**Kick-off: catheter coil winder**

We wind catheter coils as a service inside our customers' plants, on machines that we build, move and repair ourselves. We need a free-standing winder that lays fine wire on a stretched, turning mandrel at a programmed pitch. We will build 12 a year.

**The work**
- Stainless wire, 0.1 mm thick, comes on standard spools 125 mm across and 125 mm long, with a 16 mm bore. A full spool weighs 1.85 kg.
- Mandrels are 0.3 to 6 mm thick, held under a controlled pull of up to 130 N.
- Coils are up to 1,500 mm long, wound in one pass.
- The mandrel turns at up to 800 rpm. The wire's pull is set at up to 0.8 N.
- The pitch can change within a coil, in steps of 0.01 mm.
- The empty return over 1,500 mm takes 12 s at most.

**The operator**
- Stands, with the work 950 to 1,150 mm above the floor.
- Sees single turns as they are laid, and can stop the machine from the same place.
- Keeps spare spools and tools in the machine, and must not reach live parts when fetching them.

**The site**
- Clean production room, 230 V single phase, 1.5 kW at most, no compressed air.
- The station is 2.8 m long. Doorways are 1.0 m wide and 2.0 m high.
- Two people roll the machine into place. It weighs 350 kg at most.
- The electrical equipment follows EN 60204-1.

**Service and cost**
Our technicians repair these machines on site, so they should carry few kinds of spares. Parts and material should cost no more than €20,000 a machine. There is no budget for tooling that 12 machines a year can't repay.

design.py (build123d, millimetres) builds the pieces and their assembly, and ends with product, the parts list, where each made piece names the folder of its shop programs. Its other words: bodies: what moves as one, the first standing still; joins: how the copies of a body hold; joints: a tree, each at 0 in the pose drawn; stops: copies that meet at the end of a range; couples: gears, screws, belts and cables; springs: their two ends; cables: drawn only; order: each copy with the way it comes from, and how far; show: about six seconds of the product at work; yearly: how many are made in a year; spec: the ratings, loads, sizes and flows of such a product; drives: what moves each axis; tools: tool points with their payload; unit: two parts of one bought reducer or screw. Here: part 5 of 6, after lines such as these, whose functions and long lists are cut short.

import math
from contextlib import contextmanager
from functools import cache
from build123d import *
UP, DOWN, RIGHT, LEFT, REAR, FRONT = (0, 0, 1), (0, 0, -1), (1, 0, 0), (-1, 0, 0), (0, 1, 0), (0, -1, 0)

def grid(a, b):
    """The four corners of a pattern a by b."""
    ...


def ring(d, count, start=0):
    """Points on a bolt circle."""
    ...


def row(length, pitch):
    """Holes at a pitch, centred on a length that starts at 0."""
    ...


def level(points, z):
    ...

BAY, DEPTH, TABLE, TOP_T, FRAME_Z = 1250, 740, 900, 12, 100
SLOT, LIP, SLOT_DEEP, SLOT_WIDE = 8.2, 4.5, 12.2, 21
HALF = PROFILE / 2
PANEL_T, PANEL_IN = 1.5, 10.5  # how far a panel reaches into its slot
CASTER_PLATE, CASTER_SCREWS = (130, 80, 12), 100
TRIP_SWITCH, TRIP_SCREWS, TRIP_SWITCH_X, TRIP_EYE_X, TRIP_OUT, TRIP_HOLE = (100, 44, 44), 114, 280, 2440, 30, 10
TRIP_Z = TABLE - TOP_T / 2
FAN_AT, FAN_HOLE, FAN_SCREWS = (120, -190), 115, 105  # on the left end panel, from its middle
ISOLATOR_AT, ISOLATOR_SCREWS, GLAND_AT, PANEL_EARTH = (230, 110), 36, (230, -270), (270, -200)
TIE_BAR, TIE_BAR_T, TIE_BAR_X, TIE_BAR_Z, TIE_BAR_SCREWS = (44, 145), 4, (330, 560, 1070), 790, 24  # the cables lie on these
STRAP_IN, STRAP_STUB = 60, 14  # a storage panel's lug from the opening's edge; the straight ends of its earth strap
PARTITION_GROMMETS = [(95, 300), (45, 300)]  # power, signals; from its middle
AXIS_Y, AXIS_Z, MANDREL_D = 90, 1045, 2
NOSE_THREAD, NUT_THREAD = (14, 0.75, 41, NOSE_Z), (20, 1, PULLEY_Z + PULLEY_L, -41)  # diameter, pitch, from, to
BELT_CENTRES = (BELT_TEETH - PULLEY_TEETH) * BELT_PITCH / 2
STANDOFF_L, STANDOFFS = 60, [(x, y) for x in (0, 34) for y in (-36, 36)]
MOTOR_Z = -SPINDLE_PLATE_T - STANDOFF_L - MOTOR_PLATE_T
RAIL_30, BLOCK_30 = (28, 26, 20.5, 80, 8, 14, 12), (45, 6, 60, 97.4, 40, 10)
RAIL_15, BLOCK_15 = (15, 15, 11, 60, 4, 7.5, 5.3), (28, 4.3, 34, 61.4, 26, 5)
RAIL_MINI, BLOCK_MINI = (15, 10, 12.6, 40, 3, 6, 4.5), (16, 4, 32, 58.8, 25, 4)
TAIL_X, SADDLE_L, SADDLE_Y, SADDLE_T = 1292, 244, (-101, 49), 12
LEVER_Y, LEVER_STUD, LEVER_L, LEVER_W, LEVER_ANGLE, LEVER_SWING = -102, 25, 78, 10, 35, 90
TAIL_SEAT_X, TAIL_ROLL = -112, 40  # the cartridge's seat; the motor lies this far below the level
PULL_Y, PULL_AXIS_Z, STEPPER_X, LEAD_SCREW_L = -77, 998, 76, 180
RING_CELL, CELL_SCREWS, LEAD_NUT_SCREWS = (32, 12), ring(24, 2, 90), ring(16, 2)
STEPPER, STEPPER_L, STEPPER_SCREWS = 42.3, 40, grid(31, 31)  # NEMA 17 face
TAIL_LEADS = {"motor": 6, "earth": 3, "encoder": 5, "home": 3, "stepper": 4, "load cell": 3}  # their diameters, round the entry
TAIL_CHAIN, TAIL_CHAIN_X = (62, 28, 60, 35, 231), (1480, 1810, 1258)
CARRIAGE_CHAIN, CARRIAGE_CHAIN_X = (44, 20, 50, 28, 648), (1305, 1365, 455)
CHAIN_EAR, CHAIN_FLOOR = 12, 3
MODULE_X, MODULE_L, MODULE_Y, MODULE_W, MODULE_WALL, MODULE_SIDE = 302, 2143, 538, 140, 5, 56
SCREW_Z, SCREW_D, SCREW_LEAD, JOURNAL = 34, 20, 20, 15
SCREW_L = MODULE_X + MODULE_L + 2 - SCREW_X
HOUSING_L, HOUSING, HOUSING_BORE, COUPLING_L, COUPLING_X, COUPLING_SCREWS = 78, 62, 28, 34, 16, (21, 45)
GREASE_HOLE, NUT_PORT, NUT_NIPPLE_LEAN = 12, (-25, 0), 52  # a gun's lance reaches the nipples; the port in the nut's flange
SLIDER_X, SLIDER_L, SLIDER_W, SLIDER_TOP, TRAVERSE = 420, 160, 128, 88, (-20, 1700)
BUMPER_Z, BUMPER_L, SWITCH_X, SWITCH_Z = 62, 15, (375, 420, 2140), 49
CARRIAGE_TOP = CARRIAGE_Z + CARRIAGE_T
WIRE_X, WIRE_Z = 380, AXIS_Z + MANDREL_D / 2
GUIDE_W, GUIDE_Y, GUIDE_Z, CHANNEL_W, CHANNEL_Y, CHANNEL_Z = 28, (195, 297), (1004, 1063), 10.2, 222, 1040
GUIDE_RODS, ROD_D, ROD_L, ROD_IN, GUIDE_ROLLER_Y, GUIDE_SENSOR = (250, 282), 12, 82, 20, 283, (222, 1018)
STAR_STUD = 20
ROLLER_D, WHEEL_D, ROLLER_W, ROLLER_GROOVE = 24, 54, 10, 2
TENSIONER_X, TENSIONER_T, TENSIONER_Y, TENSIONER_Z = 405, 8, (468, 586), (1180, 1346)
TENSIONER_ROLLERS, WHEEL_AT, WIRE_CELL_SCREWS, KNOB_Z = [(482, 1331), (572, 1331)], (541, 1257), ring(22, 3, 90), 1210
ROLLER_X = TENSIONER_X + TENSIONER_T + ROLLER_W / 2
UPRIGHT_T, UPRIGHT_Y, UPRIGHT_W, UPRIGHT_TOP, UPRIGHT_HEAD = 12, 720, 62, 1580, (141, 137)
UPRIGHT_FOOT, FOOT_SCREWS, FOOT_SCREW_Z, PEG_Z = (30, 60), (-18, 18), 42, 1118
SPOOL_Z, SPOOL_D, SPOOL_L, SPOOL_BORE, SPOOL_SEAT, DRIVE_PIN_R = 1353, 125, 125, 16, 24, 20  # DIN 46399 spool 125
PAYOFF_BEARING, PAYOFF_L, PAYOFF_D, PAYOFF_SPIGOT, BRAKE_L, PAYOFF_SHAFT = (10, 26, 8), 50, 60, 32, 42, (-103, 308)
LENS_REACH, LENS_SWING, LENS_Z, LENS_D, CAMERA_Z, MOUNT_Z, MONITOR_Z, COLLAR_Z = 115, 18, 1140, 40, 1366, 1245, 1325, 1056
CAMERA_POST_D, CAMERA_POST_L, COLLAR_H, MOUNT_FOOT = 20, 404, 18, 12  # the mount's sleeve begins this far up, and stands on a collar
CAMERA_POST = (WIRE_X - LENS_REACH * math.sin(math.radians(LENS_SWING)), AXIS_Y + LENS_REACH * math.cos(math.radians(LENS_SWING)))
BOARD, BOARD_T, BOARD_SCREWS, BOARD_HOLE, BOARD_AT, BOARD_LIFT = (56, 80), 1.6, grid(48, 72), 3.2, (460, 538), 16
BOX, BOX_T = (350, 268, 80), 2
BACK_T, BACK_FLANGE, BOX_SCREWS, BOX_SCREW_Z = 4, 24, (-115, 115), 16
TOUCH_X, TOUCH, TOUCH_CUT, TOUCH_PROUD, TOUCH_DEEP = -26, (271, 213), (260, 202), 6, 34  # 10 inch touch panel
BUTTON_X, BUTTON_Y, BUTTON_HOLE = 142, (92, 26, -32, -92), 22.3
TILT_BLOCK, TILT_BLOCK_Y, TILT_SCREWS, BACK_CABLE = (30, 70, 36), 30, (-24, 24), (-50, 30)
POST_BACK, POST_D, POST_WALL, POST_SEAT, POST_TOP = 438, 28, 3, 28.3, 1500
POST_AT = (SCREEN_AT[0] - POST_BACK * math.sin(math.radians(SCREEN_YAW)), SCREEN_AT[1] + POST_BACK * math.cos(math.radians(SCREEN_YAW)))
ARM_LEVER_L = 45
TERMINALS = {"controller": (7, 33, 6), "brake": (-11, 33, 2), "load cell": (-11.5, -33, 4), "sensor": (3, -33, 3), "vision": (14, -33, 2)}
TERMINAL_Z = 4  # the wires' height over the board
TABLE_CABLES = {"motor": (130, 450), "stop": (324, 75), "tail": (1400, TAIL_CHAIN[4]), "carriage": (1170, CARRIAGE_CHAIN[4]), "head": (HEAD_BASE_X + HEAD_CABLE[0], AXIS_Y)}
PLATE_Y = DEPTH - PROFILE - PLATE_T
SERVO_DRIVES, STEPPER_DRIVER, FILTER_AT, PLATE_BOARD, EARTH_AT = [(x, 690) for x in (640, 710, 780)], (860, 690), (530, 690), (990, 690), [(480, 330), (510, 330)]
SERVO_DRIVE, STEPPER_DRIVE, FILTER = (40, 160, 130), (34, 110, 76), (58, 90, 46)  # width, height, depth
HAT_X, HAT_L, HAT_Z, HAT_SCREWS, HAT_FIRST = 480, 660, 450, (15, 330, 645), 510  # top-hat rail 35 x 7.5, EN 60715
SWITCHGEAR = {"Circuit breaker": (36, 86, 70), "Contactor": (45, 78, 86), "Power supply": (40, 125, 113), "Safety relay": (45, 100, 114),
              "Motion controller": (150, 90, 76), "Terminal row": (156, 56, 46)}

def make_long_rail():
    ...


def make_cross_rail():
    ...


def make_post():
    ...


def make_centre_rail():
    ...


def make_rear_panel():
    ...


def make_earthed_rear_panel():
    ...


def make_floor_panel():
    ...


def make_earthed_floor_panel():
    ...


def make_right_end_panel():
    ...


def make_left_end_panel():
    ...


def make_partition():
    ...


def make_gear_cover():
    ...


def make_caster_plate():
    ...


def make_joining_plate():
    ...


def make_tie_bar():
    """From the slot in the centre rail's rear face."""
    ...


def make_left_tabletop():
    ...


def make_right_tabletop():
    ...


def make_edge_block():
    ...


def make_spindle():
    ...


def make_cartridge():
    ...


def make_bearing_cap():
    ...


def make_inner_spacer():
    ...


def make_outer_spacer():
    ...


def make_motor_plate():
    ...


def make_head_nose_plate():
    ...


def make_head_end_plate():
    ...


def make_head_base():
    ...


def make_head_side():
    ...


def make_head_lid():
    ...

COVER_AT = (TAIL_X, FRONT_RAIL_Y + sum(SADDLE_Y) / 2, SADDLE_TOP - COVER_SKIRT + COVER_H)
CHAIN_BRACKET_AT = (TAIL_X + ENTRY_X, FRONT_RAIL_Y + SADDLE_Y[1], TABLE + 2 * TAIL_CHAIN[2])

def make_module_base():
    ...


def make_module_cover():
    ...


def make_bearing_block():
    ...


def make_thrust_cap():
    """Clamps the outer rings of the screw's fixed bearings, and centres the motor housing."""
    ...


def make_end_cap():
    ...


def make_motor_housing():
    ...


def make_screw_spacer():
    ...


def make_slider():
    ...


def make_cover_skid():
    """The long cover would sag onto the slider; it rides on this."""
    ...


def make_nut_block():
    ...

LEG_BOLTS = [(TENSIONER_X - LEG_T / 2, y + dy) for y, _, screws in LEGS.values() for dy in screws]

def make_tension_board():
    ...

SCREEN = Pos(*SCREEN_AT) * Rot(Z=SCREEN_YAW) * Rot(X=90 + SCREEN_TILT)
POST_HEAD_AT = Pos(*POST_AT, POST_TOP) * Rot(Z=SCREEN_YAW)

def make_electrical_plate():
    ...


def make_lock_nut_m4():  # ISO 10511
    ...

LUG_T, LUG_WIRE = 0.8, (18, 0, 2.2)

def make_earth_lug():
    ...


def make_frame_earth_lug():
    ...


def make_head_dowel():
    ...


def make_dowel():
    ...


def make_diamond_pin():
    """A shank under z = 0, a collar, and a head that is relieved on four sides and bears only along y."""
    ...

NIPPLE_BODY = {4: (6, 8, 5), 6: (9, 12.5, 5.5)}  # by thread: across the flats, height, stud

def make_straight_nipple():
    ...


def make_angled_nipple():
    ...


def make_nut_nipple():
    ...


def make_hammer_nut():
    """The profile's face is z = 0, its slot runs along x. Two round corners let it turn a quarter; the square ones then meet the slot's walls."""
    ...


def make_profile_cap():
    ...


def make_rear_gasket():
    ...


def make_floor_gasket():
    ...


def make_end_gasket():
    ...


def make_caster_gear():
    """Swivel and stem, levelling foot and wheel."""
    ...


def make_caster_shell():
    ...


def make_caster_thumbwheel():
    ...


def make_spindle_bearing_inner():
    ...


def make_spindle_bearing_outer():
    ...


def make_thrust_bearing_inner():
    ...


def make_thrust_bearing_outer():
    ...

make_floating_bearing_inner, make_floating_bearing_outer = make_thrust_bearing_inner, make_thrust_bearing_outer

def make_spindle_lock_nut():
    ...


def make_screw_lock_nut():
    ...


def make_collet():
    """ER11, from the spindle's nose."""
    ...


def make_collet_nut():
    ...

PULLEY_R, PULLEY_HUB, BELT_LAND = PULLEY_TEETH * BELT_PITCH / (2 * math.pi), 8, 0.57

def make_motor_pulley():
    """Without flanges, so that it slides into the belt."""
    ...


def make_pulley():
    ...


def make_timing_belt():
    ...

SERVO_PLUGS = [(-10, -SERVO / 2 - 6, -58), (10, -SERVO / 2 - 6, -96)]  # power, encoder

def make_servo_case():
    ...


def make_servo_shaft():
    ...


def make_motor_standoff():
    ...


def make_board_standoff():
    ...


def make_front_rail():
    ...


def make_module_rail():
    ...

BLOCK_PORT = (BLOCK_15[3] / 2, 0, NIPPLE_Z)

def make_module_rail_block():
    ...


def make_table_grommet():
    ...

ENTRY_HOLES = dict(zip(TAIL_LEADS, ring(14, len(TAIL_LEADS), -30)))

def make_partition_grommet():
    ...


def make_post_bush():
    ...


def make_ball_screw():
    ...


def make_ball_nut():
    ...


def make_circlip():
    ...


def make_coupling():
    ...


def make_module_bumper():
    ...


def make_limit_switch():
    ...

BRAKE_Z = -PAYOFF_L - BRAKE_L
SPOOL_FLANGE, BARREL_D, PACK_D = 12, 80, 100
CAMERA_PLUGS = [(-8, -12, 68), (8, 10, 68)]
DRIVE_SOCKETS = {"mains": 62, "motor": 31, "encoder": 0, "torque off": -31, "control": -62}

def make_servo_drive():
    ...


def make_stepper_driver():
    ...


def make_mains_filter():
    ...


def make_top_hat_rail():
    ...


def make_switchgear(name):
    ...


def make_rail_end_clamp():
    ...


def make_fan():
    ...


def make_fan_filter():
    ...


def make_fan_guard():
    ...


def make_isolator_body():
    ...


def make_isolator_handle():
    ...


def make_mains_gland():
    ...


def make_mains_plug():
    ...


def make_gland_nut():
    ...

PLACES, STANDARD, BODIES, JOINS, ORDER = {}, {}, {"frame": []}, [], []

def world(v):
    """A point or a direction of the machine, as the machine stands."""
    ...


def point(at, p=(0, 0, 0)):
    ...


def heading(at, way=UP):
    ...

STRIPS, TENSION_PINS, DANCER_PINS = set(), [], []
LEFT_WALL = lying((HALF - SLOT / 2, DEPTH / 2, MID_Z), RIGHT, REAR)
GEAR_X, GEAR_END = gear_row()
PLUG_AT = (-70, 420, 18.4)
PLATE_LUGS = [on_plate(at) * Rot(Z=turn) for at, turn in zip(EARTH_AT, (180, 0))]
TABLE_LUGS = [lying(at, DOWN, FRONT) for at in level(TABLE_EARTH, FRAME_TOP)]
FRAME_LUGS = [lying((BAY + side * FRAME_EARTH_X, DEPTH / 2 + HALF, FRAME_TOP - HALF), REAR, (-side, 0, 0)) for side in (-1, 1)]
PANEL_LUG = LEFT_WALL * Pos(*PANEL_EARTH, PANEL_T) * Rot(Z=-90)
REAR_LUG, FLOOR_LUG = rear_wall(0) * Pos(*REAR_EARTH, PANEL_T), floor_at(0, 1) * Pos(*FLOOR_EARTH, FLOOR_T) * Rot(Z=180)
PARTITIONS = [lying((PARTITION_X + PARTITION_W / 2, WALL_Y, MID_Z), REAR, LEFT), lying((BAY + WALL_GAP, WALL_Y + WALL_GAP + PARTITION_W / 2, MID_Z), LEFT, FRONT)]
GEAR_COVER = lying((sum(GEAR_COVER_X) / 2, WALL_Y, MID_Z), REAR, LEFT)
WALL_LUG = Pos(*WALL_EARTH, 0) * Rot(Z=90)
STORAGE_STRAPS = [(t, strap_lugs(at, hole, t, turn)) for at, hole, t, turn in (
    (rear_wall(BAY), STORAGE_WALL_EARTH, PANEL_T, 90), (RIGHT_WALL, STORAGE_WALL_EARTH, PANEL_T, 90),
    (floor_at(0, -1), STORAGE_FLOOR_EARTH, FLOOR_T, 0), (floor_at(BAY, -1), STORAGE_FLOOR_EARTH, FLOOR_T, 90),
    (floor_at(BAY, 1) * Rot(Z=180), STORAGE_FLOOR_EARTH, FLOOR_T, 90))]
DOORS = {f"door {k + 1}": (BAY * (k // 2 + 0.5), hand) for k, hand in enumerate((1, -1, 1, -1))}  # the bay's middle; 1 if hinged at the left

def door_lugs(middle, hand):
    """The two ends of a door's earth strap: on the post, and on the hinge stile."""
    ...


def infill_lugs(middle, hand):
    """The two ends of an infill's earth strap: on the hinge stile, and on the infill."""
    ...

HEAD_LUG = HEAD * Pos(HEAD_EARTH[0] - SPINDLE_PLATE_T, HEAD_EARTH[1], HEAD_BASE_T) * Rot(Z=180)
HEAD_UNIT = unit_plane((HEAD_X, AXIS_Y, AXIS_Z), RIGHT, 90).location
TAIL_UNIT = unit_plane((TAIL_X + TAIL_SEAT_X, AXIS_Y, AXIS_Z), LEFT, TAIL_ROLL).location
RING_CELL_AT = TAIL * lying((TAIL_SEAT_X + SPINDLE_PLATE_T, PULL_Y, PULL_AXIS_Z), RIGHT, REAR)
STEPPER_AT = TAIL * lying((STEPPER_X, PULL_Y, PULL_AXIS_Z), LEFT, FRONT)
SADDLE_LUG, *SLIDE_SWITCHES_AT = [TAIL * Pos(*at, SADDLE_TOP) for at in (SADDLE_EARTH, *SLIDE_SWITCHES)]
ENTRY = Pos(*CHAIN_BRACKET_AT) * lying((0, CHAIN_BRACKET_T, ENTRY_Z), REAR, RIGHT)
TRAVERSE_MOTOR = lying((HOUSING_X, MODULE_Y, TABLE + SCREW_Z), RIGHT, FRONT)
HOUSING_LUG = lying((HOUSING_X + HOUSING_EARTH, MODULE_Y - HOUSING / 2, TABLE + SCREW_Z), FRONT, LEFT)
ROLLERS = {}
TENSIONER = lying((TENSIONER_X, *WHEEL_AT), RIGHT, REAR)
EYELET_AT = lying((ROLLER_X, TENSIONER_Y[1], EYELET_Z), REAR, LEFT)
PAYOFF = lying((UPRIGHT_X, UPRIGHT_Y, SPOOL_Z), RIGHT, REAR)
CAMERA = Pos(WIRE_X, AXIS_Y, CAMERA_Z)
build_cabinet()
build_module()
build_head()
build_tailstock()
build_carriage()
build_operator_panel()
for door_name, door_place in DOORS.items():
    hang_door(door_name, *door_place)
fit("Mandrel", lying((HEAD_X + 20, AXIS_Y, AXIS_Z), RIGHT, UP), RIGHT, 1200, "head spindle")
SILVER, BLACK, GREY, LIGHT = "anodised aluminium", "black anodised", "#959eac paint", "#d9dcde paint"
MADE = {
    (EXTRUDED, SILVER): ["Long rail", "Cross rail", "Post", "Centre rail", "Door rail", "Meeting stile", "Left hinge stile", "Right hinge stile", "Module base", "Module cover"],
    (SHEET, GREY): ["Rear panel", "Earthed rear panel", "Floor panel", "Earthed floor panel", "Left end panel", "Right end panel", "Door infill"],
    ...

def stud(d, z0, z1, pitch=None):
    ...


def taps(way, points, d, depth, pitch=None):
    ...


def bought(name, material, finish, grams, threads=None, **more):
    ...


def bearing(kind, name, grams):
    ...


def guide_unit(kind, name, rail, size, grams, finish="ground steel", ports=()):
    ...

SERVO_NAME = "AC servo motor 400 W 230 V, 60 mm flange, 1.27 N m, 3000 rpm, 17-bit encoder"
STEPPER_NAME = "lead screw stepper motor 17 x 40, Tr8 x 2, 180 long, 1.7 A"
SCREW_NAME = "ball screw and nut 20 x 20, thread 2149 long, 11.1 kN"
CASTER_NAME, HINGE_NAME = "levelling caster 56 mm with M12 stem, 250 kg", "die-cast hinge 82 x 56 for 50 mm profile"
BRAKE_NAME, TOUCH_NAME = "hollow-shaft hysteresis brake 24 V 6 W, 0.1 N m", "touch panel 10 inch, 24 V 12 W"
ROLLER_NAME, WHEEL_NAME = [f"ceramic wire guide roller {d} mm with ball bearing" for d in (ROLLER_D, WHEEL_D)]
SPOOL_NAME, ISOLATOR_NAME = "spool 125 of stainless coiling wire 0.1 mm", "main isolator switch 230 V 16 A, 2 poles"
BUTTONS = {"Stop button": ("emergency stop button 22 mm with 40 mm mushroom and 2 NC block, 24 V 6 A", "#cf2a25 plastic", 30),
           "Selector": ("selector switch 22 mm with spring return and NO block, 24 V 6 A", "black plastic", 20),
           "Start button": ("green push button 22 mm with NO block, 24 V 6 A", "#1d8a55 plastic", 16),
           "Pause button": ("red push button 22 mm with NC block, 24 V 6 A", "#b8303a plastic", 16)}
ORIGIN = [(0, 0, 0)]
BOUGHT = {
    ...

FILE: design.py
    **{piece: bought(f"grease nipple M{m}, {kind}", "mild steel", "zinc steel", grams, stud(m, 0, -NIPPLE_BODY[m][2]))
       for piece, m, kind, grams in (("Straight nipple", 4, "straight", 1.5), ("Angled nipple", 4, "90 degrees", 2.7), ("Nut nipple", 6, "90 degrees, DIN 71412 C", 8))},
    **{f"Slot cover {length}": bought(f"snap-in cover strip for slot 8, cut to {length}", "PP", "#c9cdd1 plastic", round(0.02 * length, 1)) for length in sorted(STRIPS)},
    "Drive pin": bought("slotted spring pin ISO 8752 6 x 20", "spring steel", "blackened steel", 2.7),
    "Hammer nut": bought("quarter-turn slot nut M6 for 50 mm profile with an 8 mm slot", "mild steel", "zinc steel", 4.6, taps(UP, [(0, 0, 3 - LIP)], 6, 8)),
    "Profile cap": bought("end cap for profile 50 x 50", "PA6", "#c9cdd1 plastic", 7),
    **{f"{kind} gasket": bought(f"panel gasket strip for slot 8, wedge {wedge} thick, cut to the {kind.lower()} panel", "rubber EPDM", "grey rubber", grams)
       for kind, wedge, grams in (("Rear", 8, 360), ("Floor", 6, 230), ("End", 8, 260))},
    "Door gasket": bought("glazing strip for a 3 mm infill in a 5 mm groove", "rubber EPDM", "grey rubber", 58),
    "Caster gear": bought(CASTER_NAME, "mild steel", "black plastic", 480, stud(12, 0, CASTER_PLATE[2])),
    "Caster shell": bought(CASTER_NAME, "die-cast aluminium", "#e6e4d2 paint", 380),
    "Caster thumbwheel": bought(CASTER_NAME, "PA6", "#c9772b plastic", 20),
    "Corner cleat": bought("crimp corner cleat 30 x 15", "aluminium 6063", "aluminium", 70),
    "Flush pull": bought("snap-in flush pull 56 x 104 with an undercut grip", "ABS", "stainless steel", 22, inside="#2b2d30 plastic"),
    "Hinge frame leaf": bought(HINGE_NAME, "zinc", "aluminium", 95),
    "Hinge door leaf": bought(HINGE_NAME, "zinc", "aluminium", 85),
    "Door catch": bought("magnetic door catch for slot 8, 4 kg", "PA6", "black plastic", 40),
    "Strike plate": bought("self-adhesive strike plate 76 x 14", "mild steel", "zinc steel", 10),
    **bearing("Spindle", "angular contact ball bearing 7004, 20 x 42 x 12, shielded", 68),
    **bearing("Thrust", "angular contact ball bearing 7002, 15 x 32 x 9, shielded", 30),
    **bearing("Floating", "ball bearing 6002 2Z, 15 x 32 x 9", 30),
    **bearing("Payoff", "ball bearing 6000 2Z, 10 x 26 x 8", 19),
    **bearing("Dancer", "ball bearing 624 2Z, 4 x 13 x 5", 3),
    "Spindle lock nut": bought("precision lock nut M20 x 1", "steel C45", "blackened steel", 35, taps(DOWN, ORIGIN, 20, 10, 1)),
    "Screw lock nut": bought("precision lock nut M15 x 1", "steel C45", "blackened steel", 18, taps(DOWN, ORIGIN, JOURNAL, 8, 1)),
    "Collet": bought("ER11 collet 2 mm (set of 0.25 to 7 mm)", "spring steel", "ground steel", 8),
    "Collet nut": bought("ER11 collet nut M14 x 0.75", "alloy steel", "bright steel", 14, taps(DOWN, [(0, 0, -7)], 14, 9, 0.75)),
    "Mandrel": bought("lined coiling mandrel 2 mm", "stainless steel 304", "stainless steel", 21, prop=True),
    **{piece: bought(f"timing pulley HTD 5M, 24 teeth, 9 mm belt, bore 14, {kind}", "aluminium 6061", "aluminium", grams, taps(RIGHT, [(13.5, 0, PULLEY_HUB / 2)], 4, 6.5))
       for piece, kind, grams in (("Pulley", "two flanges", 42), ("Motor pulley", "no flanges", 38))},
    "Timing belt": bought("timing belt round-tooth 5 mm, 9 wide, endless, 225 long, 45 teeth", "rubber", "black rubber", 7),
    "Servo case": bought(SERVO_NAME, "aluminium", "black paint", 1165),
    "Servo shaft": bought(SERVO_NAME, "steel C45", "ground steel", 85),
    "Motor standoff": bought("hexagon standoff M5 x 60, male and female, steel", "mild steel", "zinc steel", 39, stud(5, 0, -8) + taps(UP, [(0, 0, STANDOFF_L)], 5, 11)),
    "Board standoff": bought("hexagon standoff M3 x 16, male and female, brass", "brass", "brass", 3, stud(3, 0, -6) + taps(UP, [(0, 0, BOARD_LIFT)], 3, 9)),
    **guide_unit("Front", "profile rail and carriage 30, standard, 2160 long, 38.7 kN", RAIL_30, BLOCK_30, (9650, 880), "#9a9b90 steel"),
    **guide_unit("Module", "profile rail and carriage 15, standard, 2130 long, 11.4 kN", RAIL_15, BLOCK_15, (3090, 180), ports=[BLOCK_PORT]),
    **guide_unit("Tension", "profile rail and carriage miniature 15, long, 110 long, 6.37 kN", RAIL_MINI, BLOCK_MINI, (117, 92)),
    "Rail buffer": bought("polyamide stop block 60 x 22 x 24", "PA6", "#e8e26a plastic", 32),
    **{piece: bought(f"flat adjustable clamping lever M8 x {LEVER_STUD}, {length} long", "zinc", "black paint", grams, stud(8, 0, -LEVER_STUD))
       for piece, length, grams in (("Clamp lever", LEVER_L, 85), ("Arm lever", ARM_LEVER_L, 65))},
    "Ring load cell": bought("through-hole load cell 300 N, 350 ohm", "stainless steel 304", "stainless steel", 60,
                             taps(DOWN, level(CELL_SCREWS, 0), 3, 6) + taps(UP, level(LEAD_NUT_SCREWS, RING_CELL[1]), 3, 6)),
    "Stepper case": bought(STEPPER_NAME, "laminated steel", "black paint", 274, taps(UP, level(STEPPER_SCREWS, 0), 3, 4.5)),
    "Stepper screw": bought(STEPPER_NAME, "stainless steel 304", "rolled steel", 62, stud(8, 3, LEAD_SCREW_L, 2)),
    "Stepper nut": bought(STEPPER_NAME, "brass", "brass", 14, taps(DOWN, ORIGIN, 8, 15, 2)),
    **{f"{kind} grommet": bought(f"rubber grommet 25 x 20 x {t:g}", "rubber", "black rubber", 4) for kind, t in (("Table", TOP_T), ("Back", BACK_T), ("Partition", PANEL_T))},
    **{kind + part: bought(f"drag chain {chain[0]} x {chain[1]}, bend radius {chain[2]}, with end links", "PA6", "#2c2f35 plastic", grams)
       for kind, chain, masses in (("Tail chain", TAIL_CHAIN, (600, 10)), ("Carriage chain", CARRIAGE_CHAIN, (390, 7))) for part, grams in zip(("", " anchor"), masses)},
    "Ball screw": bought(SCREW_NAME, "bearing steel", "bright steel", 4950, stud(SCREW_D, 0, SCREW_L, SCREW_LEAD) + stud(JOURNAL, -40, -26, 1)),
    "Ball nut": bought(SCREW_NAME, "bearing steel", "grey steel", 382, taps(UP, [(0, 0, 10)], SCREW_D, 47, SCREW_LEAD) + taps(UP, [(*NUT_PORT, 10)], 6, NIPPLE_BODY[6][2])),
    "Circlip": bought("external circlip 15 x 1, DIN 471", "spring steel", "blackened steel", 0.7, flexible=True),
    "Coupling": bought("bellows coupling 25 x 34, bores 14 and 12, 4 N m", "aluminium", "aluminium", 32, taps(RIGHT, [(12.5, 0, x - COUPLING_X) for x in COUPLING_SCREWS], 4, 5.5)),
    "Module bumper": bought("rubber buffer 15 x 15 with M4 stud", "rubber", "black rubber", 6, stud(4, 0, -8)),
    "Limit switch": bought("flat inductive proximity switch 24 V PNP, 4 mm", "PBT", "black plastic", 12),
    "Home switch": bought("block inductive proximity switch 12 x 12 x 27, 24 V PNP, 4 mm", "PBT", "black plastic", 10),
    "Roller": bought(ROLLER_NAME, "alumina", "#e9e6dc plastic", 8),
    "Roller race": bought(ROLLER_NAME, "bearing steel", "ground steel", 2),
    "Measuring wheel": bought(WHEEL_NAME, "alumina", "#e9e6dc plastic", 35),
    "Wheel race": bought(WHEEL_NAME, "bearing steel", "ground steel", 2),
    "Wire load cell": bought("radial load cell 5 N, 350 ohm", "aluminium", "aluminium", 70,
                             taps(UP, [(0, 0, TENSIONER_T + 0.5)], 4, 9) + taps(UP, level(WIRE_CELL_SCREWS, 0), 3, 7)),
    "Wire knob": bought("ball knob 22 on an M4 stem", "bakelite", "black plastic", 12, stud(4, 0, -7)),
    "Cable peg": bought("cable tie peg M5", "PA6", "black plastic", 5, stud(5, 0, -8)),
    "Carbide eye": bought("carbide wire guide tube 5 x 23, tapered from 4.4 to 0.8", "tungsten carbide", "grey steel", 4),
    "Eyelet": bought("flanged ceramic wire guide eyelet 6 x 4, bore 2", "alumina", "#e9e6dc plastic", 0.5),
    "Approach sensor": bought("photoelectric sensor M8 x 1 with background suppression, 50 mm, 24 V PNP, normally closed", "stainless steel 304", "stainless steel", 14, stud(8, 0, -GUIDE_W - 3, 1)),
    "Star knob": bought(f"star knob 28, M6 x {STAR_STUD}", "PA6", "black plastic", 15, stud(6, 0, -STAR_STUD)),
    "Brake case": bought(BRAKE_NAME, "mild steel", "black paint", 520),
    "Brake rotor": bought(BRAKE_NAME, "mild steel", "bright steel", 80, taps(RIGHT, [(11, 0, PAYOFF_SHAFT[0] + 5)], 5, 6)),
    "Spool": bought(SPOOL_NAME, "ABS", "#ecebdd plastic", 200),
    "Wire pack": bought(SPOOL_NAME, "stainless steel 304", "#b9b9ac steel", 1650),
    "Post collar": bought("shaft collar 20 x 36 x 18", "aluminium", BLACK, 34, taps(LEFT, [(-18, 0, COLLAR_H / 2)], 6, 8)),
    "Focus mount": bought("microscope focus mount for a 20 mm post and a 40 mm lens", "aluminium", "black paint", 620,
                          taps(LEFT, [(-22, 0, 40)], 6, 12) + taps(RIGHT, [(LENS_REACH + LENS_D / 2 + 7, 0, -13)], 4, 7)),
    "Zoom lens": bought("zoom microscope lens 0.7 to 4.5 x, C mount", "aluminium", "black paint", 380, stud(25.4, CAMERA_Z - LENS_Z, CAMERA_Z - LENS_Z + 4, 0.794)),
    "Ring light": bought("LED ring light 24 V 4 W", "aluminium", "black paint", 150, taps(FRONT, [(0, -29, 23)], 4, 9)),
    "Camera": bought("C mount HDMI camera 24 V 3 W", "aluminium", "black paint", 170, taps(DOWN, ORIGIN, 25.4, 8, 0.794)),
    "Microscope monitor": bought("HDMI monitor 7 inch with post clamp, 24 V 6 W", "ABS", "#3a3d40 plastic", 340, taps(REAR, [(0, 19, 11)], 6, 9)),
    "Touch panel": bought(TOUCH_NAME, "ABS", "#434a54 plastic", 850, taps(DOWN, level(grid(180, TOUCH_CUT[1] - 20), -TOUCH_DEEP), 4, 10)),
    "Touch glass": bought(TOUCH_NAME, "glass", "#68727e paint", 140),
    "Panel clamp": bought("mounting clamp for a touch panel", "mild steel", "zinc steel", 20),
    "Stop disc": bought("yellow legend disc 60 mm", "ABS", "#ecd23c plastic", 3),
    "Pull switch": bought("pull-wire emergency stop switch, latching, trips on pull and on slack, 2 NC, 24 V 3 A, with 3 m of red wire", "PA6", "#ecd23c plastic", 350),
    "Pull eye": bought("eye bolt M5 x 10 with a 20 mm eye", "stainless steel 304", "stainless steel", 20, stud(5, 0, -10)),
    **{piece: bought(name, "PA6", finish, grams, stud(22, 0, -14, 1.5)) for piece, (name, finish, grams) in BUTTONS.items()},
    **{f"{piece.split()[0]} contacts": bought(name, "PA6", "black plastic", 32, taps(UP, ORIGIN, 22, 13, 1.5)) for piece, (name, _, _) in BUTTONS.items()},
    "Servo drive": bought("servo drive 230 V 400 W, 2.8 A, peak 8.4 A, safe torque off", "ABS", "#33363a plastic", 900),
    "Stepper driver": bought("stepper driver 24 V 2.2 A", "aluminium", "black paint", 230),
    "Mains filter": bought("mains filter 230 V 16 A", "mild steel", "zinc steel", 380),
    "Top hat rail": bought("top-hat rail 35 x 7.5, 660 long", "mild steel", "zinc steel", 230),
    "Circuit breaker": bought("circuit breaker 230 V C10, 2 poles", "PA6", "light grey plastic", 220),
    "Contactor": bought("contactor 230 V 12 A with a mirror contact, coil 24 V 5 W", "PA6", "light grey plastic", 480),
    "Power supply": bought("rail power supply 230 V to 24 V 120 W, 5 A", "aluminium", "aluminium", 600),
    "Safety relay": bought("two-channel safety relay 24 V 2 W, four safety contacts, monitored reset and feedback loop", "PA6", "#ecd23c plastic", 300),
    "Motion controller": bought("four-axis motion controller 24 V 10 W with analogue inputs", "ABS", "#33363a plastic", 520),
    "Terminal row": bought("row of 13 terminal blocks 2.5 mm2: earth, 0 V, and 24 V with fuses", "PA6", "grey plastic", 210),
    "Rail end clamp": bought("end clamp for a top-hat rail", "PA6", "grey plastic", 9, taps(UP, [(0, 15, 20)], 4, 12.5)),
    "Fan": bought("fan 120 x 25, 24 V 4 W", "PBT", "black plastic", 160),
    "Fan filter": bought("filter guard 120", "ABS", "light grey plastic", 60),
    "Fan guard": bought("finger guard 120", "ABS", "black plastic", 25),
    "Isolator body": bought(ISOLATOR_NAME, "PA6", "grey plastic", 110, taps(UP, level(grid(ISOLATOR_SCREWS, ISOLATOR_SCREWS), 0), 4, 10)),
    "Isolator handle": bought(ISOLATOR_NAME, "PA6", "#cf2a25 plastic", 35),
    "Mains gland": bought("cable gland M20 x 1.5", "PA6", "grey plastic", 10, stud(20, 0, -9, 1.5)),
    "Mains plug": bought("moulded earthed mains plug 230 V 16 A", "PVC", "black plastic", 45),
    "Gland nut": bought("gland lock nut M20 x 1.5", "PA6", "grey plastic", 2, taps(DOWN, ORIGIN, 20, 5, 1.5)),
}
PIECES = {**{name: {"folder": name.lower().replace(" ", "_"), "material": material, "finish": finish} for (material, finish), names in MADE.items() for name in names},
          **BOUGHT, **STANDARD}
PIECES["Spindle"]["threads"] = [t for d, pitch, z0, z1 in (NOSE_THREAD, NUT_THREAD) for t in stud(d, z0, z1, pitch)]

# ======== Cables

def cable(d, corners, body="frame", finish="black rubber"):
    """Along straight runs between corners, bent at 3.2 diameters. A body's name among the corners holds for those after it."""
    points, bodies = [], []
    for corner in corners:
        if isinstance(corner, str):
            body = corner
        elif not points or (Vector(corner) - points[-1]).length > 0.01:
            points.append(Vector(corner))
            bodies.append(body)
    runs = [b - a for a, b in zip(points, points[1:])]
    through = [(bodies[0], points[0], runs[0])]
    for at, on, before, after in zip(points[1:], bodies[1:], runs, runs[1:]):
        cut = min(max(3.2 * d, 8) * math.tan(math.radians(before.get_angle(after)) / 2), 0.49 * before.length, 0.49 * after.length)
        through += [(on, at - before.normalized() * cut, before), (on, at + after.normalized() * cut, after)] if cut > 0.1 else [(on, at, after)]
    through.append((bodies[-1], points[-1], runs[-1]))
    return {"d": d, "finish": finish, "through": [[on, world(at), world(way.normalized())] for on, at, way in through]}


def terminal(unit, row_side, k):
    """The k-th terminal in the upper (1) or lower (-1) row of a unit on the top-hat rail."""
    width, height, depth = SWITCHGEAR[unit]
    return GEAR_X[unit] - width / 2 + row(width, width / max(width // 12, 1))[k], PLATE_Y - depth + 16, HAT_Z + row_side * (height - 11) / 2


def socket(at, size, z):
    return at[0], PLATE_Y - size[2] - 12, at[1] + z


def drive_socket(drive, kind):
    x, y, z = socket(SERVO_DRIVES[drive], SERVO_DRIVE, DRIVE_SOCKETS[kind])
    return x + 6 * (kind == "encoder"), y, z


def board_terminal(name):
    """On the board in the cabinet, which reads the mandrel's pull."""
    return PLATE_BOARD[0] + TERMINALS[name][0], PLATE_Y - BOARD_LIFT - BOARD_T - TERMINAL_Z, PLATE_BOARD[1] + TERMINALS[name][1]


def link(a, b, lane, d=3, finish="black plastic"):
    """A wire in front of the electrical plate."""
    return cable(d, [a, (a[0], lane, a[2]), (b[0], lane, b[2]), b], finish=finish)


# Side by side on the tie bars, to which they are tied: power in front, then earth, then signals
LANES = ["head motor", "traverse motor", "tail motor", "head earth", "traverse earth", "tail earth", "head encoder", "traverse encoder", "tail encoder", "tail stepper",
         "touch panel", "buttons", "tail home", "switch 0", "switch 1", "switch 2", "carriage", "tail load cell", "pull switch"]
EARTH = "#9ab52e plastic"


# What goes through each grommet of the two partitions
THROUGH = [["head motor", "head earth"], ["head encoder", "pull switch"], ["tail motor", "tail earth", "table earth", "frame earth"], ["tail encoder", "tail home", "tail stepper", "tail load cell"]]


def through_partition(lead):
    """A point before its grommet and one behind it, if it comes from outside the compartment."""
    grommets = [wall * Pos(*at, 0) for wall in PARTITIONS for at in PARTITION_GROMMETS]
    return [point(at, (*ring(10, 4)[leads.index(lead)], z)) for at, leads in zip(grommets, THROUGH) if lead in leads for z in (-60, 15)]


def to_plate(x, y, lead, d, end):
    """From a hole in the tabletop, under the frame and over the tie bars to the electrical plate."""
    lane, high, low = DEPTH / 2 + HALF + 14 + 7 * LANES.index(lead), TIE_BAR_Z + 24, TIE_BAR_Z + d / 2 + 0.1
    start = [(x, y, high), *(through_partition(lead) or [(x, lane, high)] * (abs(y - lane) > 60))]
    x = start[-1][0]
    return [*start, (x + math.copysign(66, end[0] - x), lane, low), (end[0], lane, low), (end[0], lane, end[2]), end]


def to_earth(k, *corners, row_side=-1):
    """To the k-th earth terminal in a row."""
    end, (_, y, z) = terminal("Terminal row", row_side, k), corners[-1]
    return cable(3, [*corners, (end[0], y, z), (end[0], y, end[2]), end], finish=EARTH)


def earth_wires():
    def off(lug, length=22):
        return point(lug, LUG_WIRE), point(lug, Vector(LUG_WIRE) + (length, 0, 0))

    cord_y, (stud_in, before_in), (stud_out, past_out) = DEPTH / 2 + GLAND_AT[0], *map(off, PLATE_LUGS)
    wires = [cable(3, [(134, cord_y, stud_in[2]), (before_in[0], cord_y, stud_in[2]), before_in, stud_in], finish=EARTH),
             to_earth(0, stud_out, past_out, (past_out[0], 620, past_out[2])), to_earth(5, *off(PANEL_LUG))]
    for k, (lug, lead) in enumerate(zip(TABLE_LUGS + FRAME_LUGS, (None, "table earth", None, "frame earth"))):
        start, past = off(lug)
        run = [start, past, (*past[:2], TIE_BAR_Z + 24), *through_partition(lead)]
        x = min(run[-1][0], BAY - 60) - 8 * k
        wires.append(to_earth(1 + k, *run, (x, 610, TIE_BAR_Z - 40), (x, 610, 390 - 8 * k)))
    for k, lug in enumerate((REAR_LUG, FLOOR_LUG, *[wall * WALL_LUG for wall in (*PARTITIONS, GEAR_COVER)])):
        start, past = off(lug)
        away = Vector(past) + Vector(heading(lug)) * 30
        wires.append(to_earth(3 + k, start, past, away, (away.X, 470 - 6 * k, 345), row_side=1))
    for k, (lead, lug, hole, dy) in enumerate((("head", HEAD_LUG, "head", 6), ("traverse", HOUSING_LUG, "motor", -6))):
        (start, past), x, y = off(lug, 14), TABLE_CABLES[hole][0], TABLE_CABLES[hole][1] + dy
        run = [start, past, (x, y + 20, TABLE + 24) if k == 0 else (past[0] - 20, y, TABLE + 24), (x, y, TABLE + 24)]
        wires.append(cable(3, run + to_plate(x, y, f"{lead} earth", 3, terminal("Terminal row", 1, k)), finish=EARTH))
    for name, place in DOORS.items():  # a loop that lets the door swing right round
        (post, under_post), (door, under_door) = [off(lug, 50) for lug in door_lugs(*place)]
        x, y, z = (post[0] + door[0]) / 2, HALF + 30, post[2] - 130
        wires.append(cable(3, [post, under_post, (x - 8 * place[1], y, z), name, (x + 22 * place[1], y, z), under_door, door], finish=EARTH))
        (stile, past_stile), (infill, past_infill) = [off(lug, STRAP_STUB) for lug in infill_lugs(*place)]
        wires.append(cable(3, [stile, past_stile, past_infill, infill], name, EARTH))
    for _, lugs in STORAGE_STRAPS:
        (sheet, past_sheet), (rail, past_rail) = [off(lug, STRAP_STUB) for lug in lugs]
        wires.append(cable(3, [sheet, past_sheet, past_rail, rail], finish=EARTH))
    return wires


def through_chain(chain, ends, dy, hole):
    """From the moving end round the bend, to the hole in the tabletop; it is tied to both end links."""
    _, height, radius, _, y = chain
    middle = TABLE + CHAIN_FLOOR + height / 2 + radius
    bend = [(ends[1] + radius * math.sin(a), y + dy, middle + radius * math.cos(a)) for a in (math.pi * k / 6 for k in range(7))]
    return [(ends[2] + 40, y + dy, middle + radius), *bend, "frame", (ends[0], y + dy, middle - radius), (*hole, middle - radius + 6)]


def cabinet_wiring():
    live, low = "#6b4226 plastic", "#27408b plastic"
    gland, switch, fan = [point(LEFT_WALL, (*at, z)) for at, z in ((GLAND_AT, 0), (ISOLATOR_AT, PANEL_T + 58), ((FAN_AT[0] + 60, FAN_AT[1]), PANEL_T + 18))]
    breaker = terminal("Circuit breaker", 1, 0)
    filter_in, filter_out = [socket(FILTER_AT, FILTER, z) for z in (-28, 28)]
    return [
        cable(8.5, [PLUG_AT, (PLUG_AT[0], gland[1], PLUG_AT[2]), (PLUG_AT[0], *gland[1:]), (130, *gland[1:]), (130, gland[1], switch[2] - 12),
                    (130, switch[1], switch[2] - 12), (*switch[:2], switch[2] - 12)]),
        cable(6, [(*switch[:2], switch[2] + 12), (170, switch[1], switch[2] + 12), (170, 540, switch[2] + 12), (breaker[0], 540, breaker[2]), breaker], finish=live),
        link(terminal("Circuit breaker", -1, 1), filter_in, 590, 5, live),
        link(filter_out, terminal("Contactor", 1, 0), 570, 5, live),
        link(filter_out, terminal("Power supply", -1, 0), 548, 5, live),
        *[link(terminal("Contactor", -1, k), drive_socket(k, "mains"), 505 - 6 * k, 5, live) for k in range(3)],
        link(terminal("Power supply", 1, 2), terminal("Terminal row", 1, 8), 560, 4, low),
        link(terminal("Terminal row", 1, 9), terminal("Motion controller", 1, -1), 590, finish=low),
        link(terminal("Terminal row", -1, 8), terminal("Safety relay", -1, 0), 570, finish=low),
        link(terminal("Safety relay", -1, 1), terminal("Motion controller", -1, 2), 552, finish=low),
        link(terminal("Safety relay", 1, 1), terminal("Contactor", 1, 2), 545, finish=low),
        link(terminal("Contactor", 1, 1), terminal("Safety relay", -1, 2), 538, finish=low),
        link(terminal("Safety relay", 1, 1), socket(STEPPER_DRIVER, STEPPER_DRIVE, -34), 552, finish=low),
        *[link(terminal("Safety relay", 1, 2), drive_socket(k, "torque off"), 515, 4, "#ecd23c plastic") for k in range(3)],
        *[link(terminal("Motion controller", 1, 2 * k), drive_socket(k, "control"), 525, 4, "grey plastic") for k in range(3)],
        link(terminal("Motion controller", 1, 7), socket(STEPPER_DRIVER, STEPPER_DRIVE, 0), 570, 4, "grey plastic"),
        cable(4, [(end := terminal("Motion controller", 1, 9)), (end[0], 585, end[2]), ((port := board_terminal("controller"))[0], 585, port[2] + 40),
                  (*port[:2], port[2] + 40), port], finish="grey plastic"),
        *[cable(2, [(*fan[:2], z), (fan[0], 575, z), (feed[0], 575, z), (feed[0], 575, feed[2]), feed], finish=colour)
          for z, feed, colour in ((fan[2] + 2, terminal("Terminal row", -1, 9), "red plastic"), (fan[2] - 2, terminal("Terminal row", -1, 10), low))],
    ]


def motor_cables():
    """Power and encoder of the head and of the traverse."""
    cables, head_motor = [], HEAD_UNIT * Pos(BELT_CENTRES, 0, MOTOR_Z)
    for drive, (name, motor, hole) in enumerate((("head", head_motor, TABLE_CABLES["head"]), ("traverse", TRAVERSE_MOTOR, TABLE_CABLES["motor"]))):
        for (x, y, z), kind, d, dx in zip(SERVO_PLUGS, ("motor", "encoder"), (6, 5), (4, -5)):
            plug = point(motor, (x + 8, y, z))
            height = TABLE + 36 if drive == 0 else plug[2]
            run = [plug, (*plug[:2], height) if drive == 0 else (plug[0], plug[1] - 30, height), (hole[0] + dx, hole[1], height)]
            cables.append(cable(d, run + to_plate(hole[0] + dx, hole[1], f"{name} {kind}", d, drive_socket(drive, kind))))
    return cables


def tail_cables():
    """Out of the cover by the cable entry, and through the drag chain."""
    motor, hole, upper = TAIL_UNIT * Pos(BELT_CENTRES, 0, MOTOR_Z), TABLE_CABLES["tail"], CHAIN_BRACKET_AT[2] + CHAIN_FLOOR + TAIL_CHAIN[1] / 2
    at = {lead: point(ENTRY, (*p, 0)) for lead, p in ENTRY_HOLES.items()}
    power, encoder = [point(motor, (x - 8, y, z)) for x, y, z in SERVO_PLUGS]
    stepper, cell, port = point(STEPPER_AT, (0, STEPPER / 2 + 6, -33)), point(RING_CELL_AT, (0, RING_CELL[0] / 2, RING_CELL[1] / 2)), board_terminal("load cell")
    (home, far), lug = [point(switch, (0, -7, 3)) for switch in SLIDE_SWITCHES_AT], point(SADDLE_LUG, LUG_WIRE)
    over, front, edge, turn = COVER_AT[2] - 6, 50, CHAIN_BRACKET_AT[1] - 13, TAIL_X + 36  # inside the cover

    def slack(lead, plug, z, x, lane):
        """A loop to the front of the cover and back, which rolls as the tension slide moves."""
        rise = plug[1] - (z - plug[2]) / math.tan(math.radians(TAIL_ROLL))
        return ["tension slide", plug, (plug[0], rise, z), (plug[0], front, z), "saddle", (x, front, z), (x, lane, z), (TAIL_X - 20, lane, z), (at[lead][0], lane + 6, at[lead][2])]

    leads = {  # the way to the entry, the place in the chain, the end on the plate
        "motor": (slack("motor", power, over - 10, TAIL_X + 104, 150), 8, drive_socket(2, "motor")),
        "earth": (["saddle", lug, (turn, *lug[1:]), (turn, edge, lug[2]), (at["earth"][0], edge, lug[2]), (at["earth"][0], edge, at["earth"][2])], -8, terminal("Terminal row", 1, 2)),
        "encoder": (slack("encoder", encoder, over - 20, TAIL_X + 18, 156), 0, drive_socket(2, "encoder")),
        "home": (["saddle", home, (home[0], 66, home[2]), (turn + 6, 66, home[2]), (turn + 6, edge + 4, home[2]), (at["home"][0], edge + 4, home[2]), (at["home"][0], edge, at["home"][2])],
                 -14, terminal("Motion controller", -1, 11)),
        "stepper": (["saddle", stepper, (*stepper[:2], over), (stepper[0], 124, over), (at["stepper"][0] + 2, 124, over), (at["stepper"][0], 156, at["stepper"][2])],
                    15, socket(STEPPER_DRIVER, STEPPER_DRIVE, 34)),
        "load cell": (["tension slide", cell, (*cell[:2], over), (cell[0], 112, over), "saddle", (at["load cell"][0], 134, over), (at["load cell"][0], 156, at["load cell"][2])],
                      21, (*port[:2], port[2] - 30)),
    }
    cables = [cable(3, [far, (far[0], 68, far[2]), (far[0] + 20, 66, far[2])], "saddle")]  # goes on as a core of the home switch's lead
    for (lead, (start, dy, end)), (u, v) in zip(leads.items(), ring(11, len(leads), 30)):
        (x, y, z), d = at[lead], TAIL_LEADS[lead]
        chain = through_chain(TAIL_CHAIN, TAIL_CHAIN_X, dy, (hole[0] + u, hole[1] + v))
        run = [*start, (x, y + 22, z), (x, TAIL_CHAIN[4] + dy, upper), *chain, *to_plate(*chain[-1][:2], f"tail {lead}", d, end), *[port] * (lead == "load cell")]
        cables.append(cable(d, run, finish=EARTH if lead == "earth" else "black rubber"))
    return cables


def carriage_cables():
    hole, z = TABLE_CABLES["carriage"], CARRIAGE_TOP + BOARD_LIFT + BOARD_T + TERMINAL_Z
    ports = {name: (BOARD_AT[0] + x, BOARD_AT[1] + y, z) for name, (x, y, _) in TERMINALS.items()}
    rear, front, chain_y, upper = BOARD_AT[1] + 72, BOARD_AT[1] - 60, CARRIAGE_CHAIN[4], CARRIAGE_TOP + CHAIN_FLOOR + CARRIAGE_CHAIN[1] / 2
    chain = through_chain(CARRIAGE_CHAIN, CARRIAGE_CHAIN_X, 4, (hole[0] + 4, hole[1] + 4))
    brake, cell, sensor = point(PAYOFF, (0, -PAYOFF_D / 2, BRAKE_Z + 20)), point(TENSIONER, (0, 0, -32)), (WIRE_X - GUIDE_W / 2 - 10, *GUIDE_SENSOR)
    feed, video = [point(CAMERA, plug) for plug in CAMERA_PLUGS[::-1]]
    riser, under_mount, monitor = WIRE_X - 24, MOUNT_Z - 23, (CAMERA_POST[0] - 34, CAMERA_POST[1] - 53, MONITOR_Z + 62)

    def supply(dx, dz):
        """From the board to the foot of the camera post."""
        return [ports["vision"], (ports["vision"][0], front - 34 + dx, z + dz), (riser + dx, front - 34 + dx, z + dz), (riser + dx, 246 + dz, z + dz)]

    return [cable(d, corners, "carriage") for d, corners in (
        (5, [ports["controller"], (ports["controller"][0], rear, z), (SLIDER_X, rear, z), (SLIDER_X, chain_y + 4, upper), *chain,
             *to_plate(*chain[-1][:2], "carriage", 5, terminal("Motion controller", 1, 10))]),
        (3, [ports["brake"], (ports["brake"][0], rear - 12, z), (riser, rear - 12, z), (*brake[:2], PEG_Z), brake]),
        (3, [ports["load cell"], (ports["load cell"][0], front, z), (SLIDER_X - 4, front, z), (SLIDER_X - 4, cell[1], z), (riser, cell[1], z), (riser, *cell[1:]), cell]),
        (3, [ports["sensor"], (ports["sensor"][0], front - 8, z), (SLIDER_X, front - 20, CARRIAGE_TOP + 4), (sensor[0] - 16, front - 20, CARRIAGE_TOP + 4),
             (sensor[0] - 16, 300, CARRIAGE_TOP + 4), "guide", (sensor[0] - 16, *sensor[1:]), sensor]),
        (6, [*supply(0, 0), (riser, 235, 1228), (riser, 224, 1376), (riser + 6, 180, 1462), (riser + 16, 146, 1486), (feed[0], feed[1], 1478), feed]),
        (3, [*supply(6, 0), (riser + 6, 238, under_mount), (riser + 10, 190, under_mount), (WIRE_X - 24, AXIS_Y, under_mount), (WIRE_X - 24, AXIS_Y, LENS_Z + 20)]),
        (3, [*supply(6, 4), (riser + 6, 240, 1228), (riser + 6, 232, 1350), (monitor[0] - 20, 215, monitor[2]), (monitor[0] - 20, *monitor[1:])]),
        (5, [video, (*video[:2], 1472), (monitor[0], monitor[1] + 36, 1462), (monitor[0], monitor[1] + 36, monitor[2]), monitor]),
    )]


def switch_cables():
    hole, y, cables = TABLE_CABLES["carriage"], MODULE_Y + MODULE_W / 2 + 4, []
    for k, x in enumerate(SWITCH_X):
        z, (dx, dy) = TABLE + 11 + 4 * k, ((-5, 3), (-4, -4), (3, -5))[k]
        run = [(x + 16, y, TABLE + SWITCH_Z), (x + 26, y, TABLE + SWITCH_Z), (x + 26, y, z), (hole[0] + dx, y, z), (hole[0] + dx, hole[1] + dy, z)]
        cables.append(cable(3, run + to_plate(hole[0] + dx, hole[1] + dy, f"switch {k}", 3, terminal("Motion controller", -1, 8 + k))))
    return cables


def panel_cables():
    """Up the post to the touch panel and the buttons."""
    cables, (x, y), contacts = [], (-BACK_CABLE[0], BACK_CABLE[1]), -BOX_T - 45
    for side, lead, end in ((-1, "touch panel", terminal("Motion controller", 1, 5)), (1, "buttons", terminal("Safety relay", 1, 0))):
        post = (POST_AT[0] + 4 * side, POST_AT[1])
        inside = [(x - 4, y, -TOUCH_DEEP)] if side < 0 else [(BUTTON_X, BUTTON_Y[0], contacts), (BUTTON_X, BUTTON_Y[0], contacts - 17), (x + 4, y, contacts - 17)]
        run = [point(SCREEN, p) for p in (*inside, (x + 4 * side, y, -BOX[2] - 24), (4 * side, y - 8, -BOX[2] - 70))] + [point(POST_HEAD_AT, (4 * side, -46, 26)), (*post, POST_TOP + 30)]
        cables.append(cable(5, run + to_plate(*post, lead, 5, end)))
    for upper, lower in zip(BUTTON_Y, BUTTON_Y[1:]):
        cables += [cable(2, [point(SCREEN, (BUTTON_X + dx, y, contacts - z)) for y, z in ((upper - 10, 0), (upper - 10, 14), (lower + 10, 14), (lower + 10, 0))]) for dx in (-5, 5)]
    return cables


def pull_wire():
    """Along the table's front edge, and its switch's lead to the safety relay."""
    hole, top, y = TABLE_CABLES["stop"], TRIP_Z + TRIP_SWITCH[1] / 2, 8 - TRIP_OUT
    return [cable(3, [(TRIP_SWITCH_X + TRIP_SWITCH[0] / 2, -TRIP_OUT, TRIP_Z), (TRIP_EYE_X - 10, -TRIP_OUT, TRIP_Z)], finish="red plastic"),
            cable(5, [(hole[0], y, top), (hole[0], y, top + 14), (*hole, top + 14), *to_plate(*hole, "pull switch", 5, terminal("Safety relay", 1, 0))])]


def coiling_wire():
    """From the spool through the eyelet, over the tensioner's rollers and the dancer, and through the nozzle to the mandrel."""
    def round_(name, d, sense):
        return ROLLERS[name][0], Vector(ROLLERS[name][1]), sense * (d / 2 - 1.4)

    def bearing_of(one, other):
        """The slope of the wire between two wheels; the radius is negative where it runs clockwise."""
        gap = other[1] - one[1]
        return math.atan2(gap.Z, gap.Y) - math.asin((other[2] - one[2]) / math.hypot(gap.Y, gap.Z))

    wheels = [("carriage", Vector(ROLLER_X, UPRIGHT_Y, SPOOL_Z), PACK_D / 2 + 0.3), ("carriage", Vector(point(EYELET_AT, (0, 0, 1.5))), 0),
              round_("inlet roller", ROLLER_D, 1), round_("measuring wheel", WHEEL_D, -1), round_("outlet roller", ROLLER_D, -1),
              round_("dancer roller", ROLLER_D, 1), round_("guide roller", ROLLER_D, -1), ("guide", Vector(WIRE_X, GUIDE_Y[0], WIRE_Z), 0)]
    slopes, run = [bearing_of(*pair) for pair in zip(wheels, wheels[1:])], []
    for (body, centre, r), on, off in zip(wheels, slopes[:1] + slopes, slopes + slopes[-1:]):
        wrap = math.copysign((off - on) * math.copysign(1, r) % math.tau, r) if r else 0
        count = math.ceil(abs(wrap) / 0.45) or 1
        run += [body, *(centre + Vector(0, math.sin(a), -math.cos(a)) * r for a in (on + wrap * k / count for k in range(count + 1)))]
    # The wire is 0.1 thick; it is drawn thicker, and without the coil that it makes
    return cable(0.4, [*run, (WIRE_X, AXIS_Y + 5, WIRE_Z), (WIRE_X, AXIS_Y, WIRE_Z + 0.2)], finish="stainless steel")


# Rails: 230 V, 10 A from the plug, through the isolator, the breaker and the filter; from there through the contactor to the three servo drives,
#   and straight to the power supply. 24 V, 5 A from the power supply to the terminal row, with a 3.15 A fuse for each branch. 5 V, 0.1 A on each tension board.
# Head, traverse and tail servos (2.8 A, peak 8.4 A): drives 1, 2 and 3, each by a 4 x 0.75 mm2 motor cable with earth, and an encoder cable.
# Tension stepper (1.7 A): the stepper driver, 4 x 0.5 mm2. Mandrel load cell: the tension board on the plate, and on to an analogue input.
# Payoff brake (0.25 A), wire load cell and approach sensor: the tension board on the carriage, whose vision terminal feeds the camera, the monitor and the
#   ring light, each by its own lead. A 6-core cable joins the board to the controller, which reads the tension against the board's reference.
# Three limit switches, and the tension slide's two switches in one 4-core lead: the controller's inputs. Fan: the terminal row. Touch panel: the controller, supply and data.
# Stop button, in series with the pull wire's switch: both channels to the safety relay. Two of its contacts open both torque-off inputs of each servo drive; the others drop the contactor and the
#   stepper driver's supply, and it reports to the controller. The contactor's mirror contact lies in its reset loop, so a welded contactor bars the reset.
#   Selector, start and pause share the button's cable. The selector resets the relay and starts nothing; start and pause go to the controller.
# Earth: from the mains cord to the plate's stud, and through the terminal row to a lug on each tabletop and frame, on every sheet round the 230 V compartment,
#   on the head, the motor housing and the saddle; a strap from its post to each door, from its stile to each infill, and from the frame to each storage panel.
# A cable is drawn as one line for all its cores, without its plugs and ties
CABLES = [*cabinet_wiring(), *earth_wires(), *motor_cables(), *tail_cables(), *carriage_cables(), *switch_cables(), *panel_cables(), *pull_wire(), coiling_wire()]

if __name__ == "__main__":
    assembly = Compound(children=[
        *[at * make_long_rail() for at in PLACES["Long rail"]],  # Long rail
        *[at * make_centre_rail() for at in PLACES["Centre rail"]],  # Centre rail
        *[at * make_cross_rail() for at in PLACES["Cross rail"]],  # Cross rail
        *[at * make_floor_panel() for at in PLACES["Floor panel"]],  # Floor panel
        PLACES["Earthed floor panel"][0] * make_earthed_floor_panel(),  # Earthed floor panel-1
        *[at * make_post() for at in PLACES["Post"]],  # Post
        PLACES["Earthed rear panel"][0] * make_earthed_rear_panel(),  # Earthed rear panel-1
        PLACES["Left end panel"][0] * make_left_end_panel(),  # Left end panel-1
        *[at * make_floor_gasket() for at in PLACES["Floor gasket"]],  # Floor gasket
        *[at * make_rear_gasket() for at in PLACES["Rear gasket"]],  # Rear gasket
        *[at * make_end_gasket() for at in PLACES["End gasket"]],  # End gasket
        *[at * make_profile_cap() for at in PLACES["Profile cap"]],  # Profile cap
        *[at * make_hammer_nut() for at in PLACES["Hammer nut"]],  # Hammer nut
        *[at * make_caster_plate() for at in PLACES["Caster plate"]],  # Caster plate
        *[at * make_caster_gear() for at in PLACES["Caster gear"]],  # Caster gear
        *[at * make_caster_shell() for at in PLACES["Caster shell"]],  # Caster shell
        *[at * make_caster_thumbwheel() for at in PLACES["Caster thumbwheel"]],  # Caster thumbwheel
        PLACES["Rear panel"][0] * make_rear_panel(),  # Rear panel-1
        PLACES["Right end panel"][0] * make_right_end_panel(),  # Right end panel-1
        *[at * make_joining_plate() for at in PLACES["Joining plate"]],  # Joining plate
        *[at * make_tie_bar() for at in PLACES["Tie bar"]],  # Tie bar
        *[at * make_frame_earth_lug() for at in PLACES["Frame earth lug"]],  # Frame earth lug
        PLACES["Electrical plate"][0] * make_electrical_plate(),  # Electrical plate-1
        *[at * make_servo_drive() for at in PLACES["Servo drive"]],  # Servo drive
        PLACES["Stepper driver"][0] * make_stepper_driver(),  # Stepper driver-1
        PLACES["Mains filter"][0] * make_mains_filter(),  # Mains filter-1
        PLACES["Top hat rail"][0] * make_top_hat_rail(),  # Top hat rail-1
        PLACES["Circuit breaker"][0] * make_switchgear("Circuit breaker"),  # Circuit breaker-1
        PLACES["Contactor"][0] * make_switchgear("Contactor"),  # Contactor-1
        PLACES["Power supply"][0] * make_switchgear("Power supply"),  # Power supply-1
        PLACES["Safety relay"][0] * make_switchgear("Safety relay"),  # Safety relay-1
        PLACES["Motion controller"][0] * make_switchgear("Motion controller"),  # Motion controller-1
        PLACES["Terminal row"][0] * make_switchgear("Terminal row"),  # Terminal row-1
        *[at * make_rail_end_clamp() for at in PLACES["Rail end clamp"]],  # Rail end clamp
        *[at * make_board_standoff() for at in PLACES["Board standoff"]],  # Board standoff
        *[at * make_tension_board() for at in PLACES["Tension board"]],  # Tension board
        *[at * make_earth_lug() for at in PLACES["Earth lug"]],  # Earth lug
        PLACES["Fan filter"][0] * make_fan_filter(),  # Fan filter-1
        PLACES["Fan"][0] * make_fan(),  # Fan-1
        PLACES["Fan guard"][0] * make_fan_guard(),  # Fan guard-1
        *[at * make_lock_nut_m4() for at in PLACES["Lock nut M4"]],  # Lock nut M4
        PLACES["Isolator body"][0] * make_isolator_body(),  # Isolator body-1
        PLACES["Isolator handle"][0] * make_isolator_handle(),  # Isolator handle-1
        PLACES["Mains gland"][0] * make_mains_gland(),  # Mains gland-1
        PLACES["Gland nut"][0] * make_gland_nut(),  # Gland nut-1
        PLACES["Mains plug"][0] * make_mains_plug(),  # Mains plug-1
        PLACES["Left tabletop"][0] * make_left_tabletop(),  # Left tabletop-1
        *[at * make_dowel() for at in PLACES["Dowel"]],  # Dowel
        *[at * make_diamond_pin() for at in PLACES["Diamond pin"]],  # Diamond pin
        PLACES["Right tabletop"][0] * make_right_tabletop(),  # Right tabletop-1
        *[at * make_table_grommet() for at in PLACES["Table grommet"]],  # Table grommet
        *[at * make_post_bush() for at in PLACES["Post bush"]],  # Post bush
        *[at * make_edge_block() for at in PLACES["Edge block"]],  # Edge block
        *[at * make_partition() for at in PLACES["Partition"]],  # Partition
        *[at * make_partition_grommet() for at in PLACES["Partition grommet"]],  # Partition grommet
        PLACES["Gear cover"][0] * make_gear_cover(),  # Gear cover-1
        PLACES["Module base"][0] * make_module_base(),  # Module base-1
        *[at * make_module_rail() for at in PLACES["Module rail"]],  # Module rail
        PLACES["Slider"][0] * make_slider(),  # Slider-1
        *[at * make_module_rail_block() for at in PLACES["Module rail block"]],  # Module rail block
        *[at * make_straight_nipple() for at in PLACES["Straight nipple"]],  # Straight nipple
        *[at * make_angled_nipple() for at in PLACES["Angled nipple"]],  # Angled nipple
        PLACES["Nut block"][0] * make_nut_block(),  # Nut block-1
        PLACES["Cover skid"][0] * make_cover_skid(),  # Cover skid-1
        PLACES["Ball screw"][0] * make_ball_screw(),  # Ball screw-1
        PLACES["Ball nut"][0] * make_ball_nut(),  # Ball nut-1
        PLACES["Nut nipple"][0] * make_nut_nipple(),  # Nut nipple-1
        PLACES["Floating bearing inner"][0] * make_floating_bearing_inner(),  # Floating bearing inner-1
        PLACES["Floating bearing outer"][0] * make_floating_bearing_outer(),  # Floating bearing outer-1
        PLACES["Circlip"][0] * make_circlip(),  # Circlip-1
        PLACES["Bearing block"][0] * make_bearing_block(),  # Bearing block-1
        *[at * make_module_bumper() for at in PLACES["Module bumper"]],  # Module bumper
        PLACES["End cap"][0] * make_end_cap(),  # End cap-1
        *[at * make_thrust_bearing_inner() for at in PLACES["Thrust bearing inner"]],  # Thrust bearing inner
        *[at * make_thrust_bearing_outer() for at in PLACES["Thrust bearing outer"]],  # Thrust bearing outer
        PLACES["Thrust cap"][0] * make_thrust_cap(),  # Thrust cap-1
        PLACES["Screw spacer"][0] * make_screw_spacer(),  # Screw spacer-1
        PLACES["Screw lock nut"][0] * make_screw_lock_nut(),  # Screw lock nut-1
        PLACES["Coupling"][0] * make_coupling(),  # Coupling-1
        PLACES["Motor housing"][0] * make_motor_housing(),  # Motor housing-1
        *[at * make_servo_case() for at in PLACES["Servo case"]],  # Servo case
        *[at * make_servo_shaft() for at in PLACES["Servo shaft"]],  # Servo shaft
        *[at * make_limit_switch() for at in PLACES["Limit switch"]],  # Limit switch
        PLACES["Module cover"][0] * make_module_cover(),  # Module cover-1
        PLACES["Head dowel"][0] * make_head_dowel(),  # Head dowel-1
        PLACES["Head base"][0] * make_head_base(),  # Head base-1
        PLACES["Head nose plate"][0] * make_head_nose_plate(),  # Head nose plate-1
        *[at * make_cartridge() for at in PLACES["Cartridge"]],  # Cartridge
        *[at * make_spindle() for at in PLACES["Spindle"]],  # Spindle
        *[at * make_spindle_bearing_inner() for at in PLACES["Spindle bearing inner"]],  # Spindle bearing inner
        *[at * make_spindle_bearing_outer() for at in PLACES["Spindle bearing outer"]],  # Spindle bearing outer
        *[at * make_inner_spacer() for at in PLACES["Inner spacer"]],  # Inner spacer
        *[at * make_outer_spacer() for at in PLACES["Outer spacer"]],  # Outer spacer
        *[at * make_spindle_lock_nut() for at in PLACES["Spindle lock nut"]],  # Spindle lock nut
        *[at * make_bearing_cap() for at in PLACES["Bearing cap"]],  # Bearing cap
        *[at * make_collet() for at in PLACES["Collet"]],  # Collet
        *[at * make_collet_nut() for at in PLACES["Collet nut"]],  # Collet nut
        *[at * make_pulley() for at in PLACES["Pulley"]],  # Pulley
        *[at * make_timing_belt() for at in PLACES["Timing belt"]],  # Timing belt
        *[at * make_motor_standoff() for at in PLACES["Motor standoff"]],  # Motor standoff
        *[at * make_motor_plate() for at in PLACES["Motor plate"]],  # Motor plate
        *[at * make_motor_pulley() for at in PLACES["Motor pulley"]],  # Motor pulley
        PLACES["Head end plate"][0] * make_head_end_plate(),  # Head end plate-1
        PLACES["Head lid"][0] * make_head_lid(),  # Head lid-1
        *[at * make_head_side() for at in PLACES["Head side"]],  # Head side
        PLACES["Front rail"][0] * make_front_rail(),  # Front rail-1
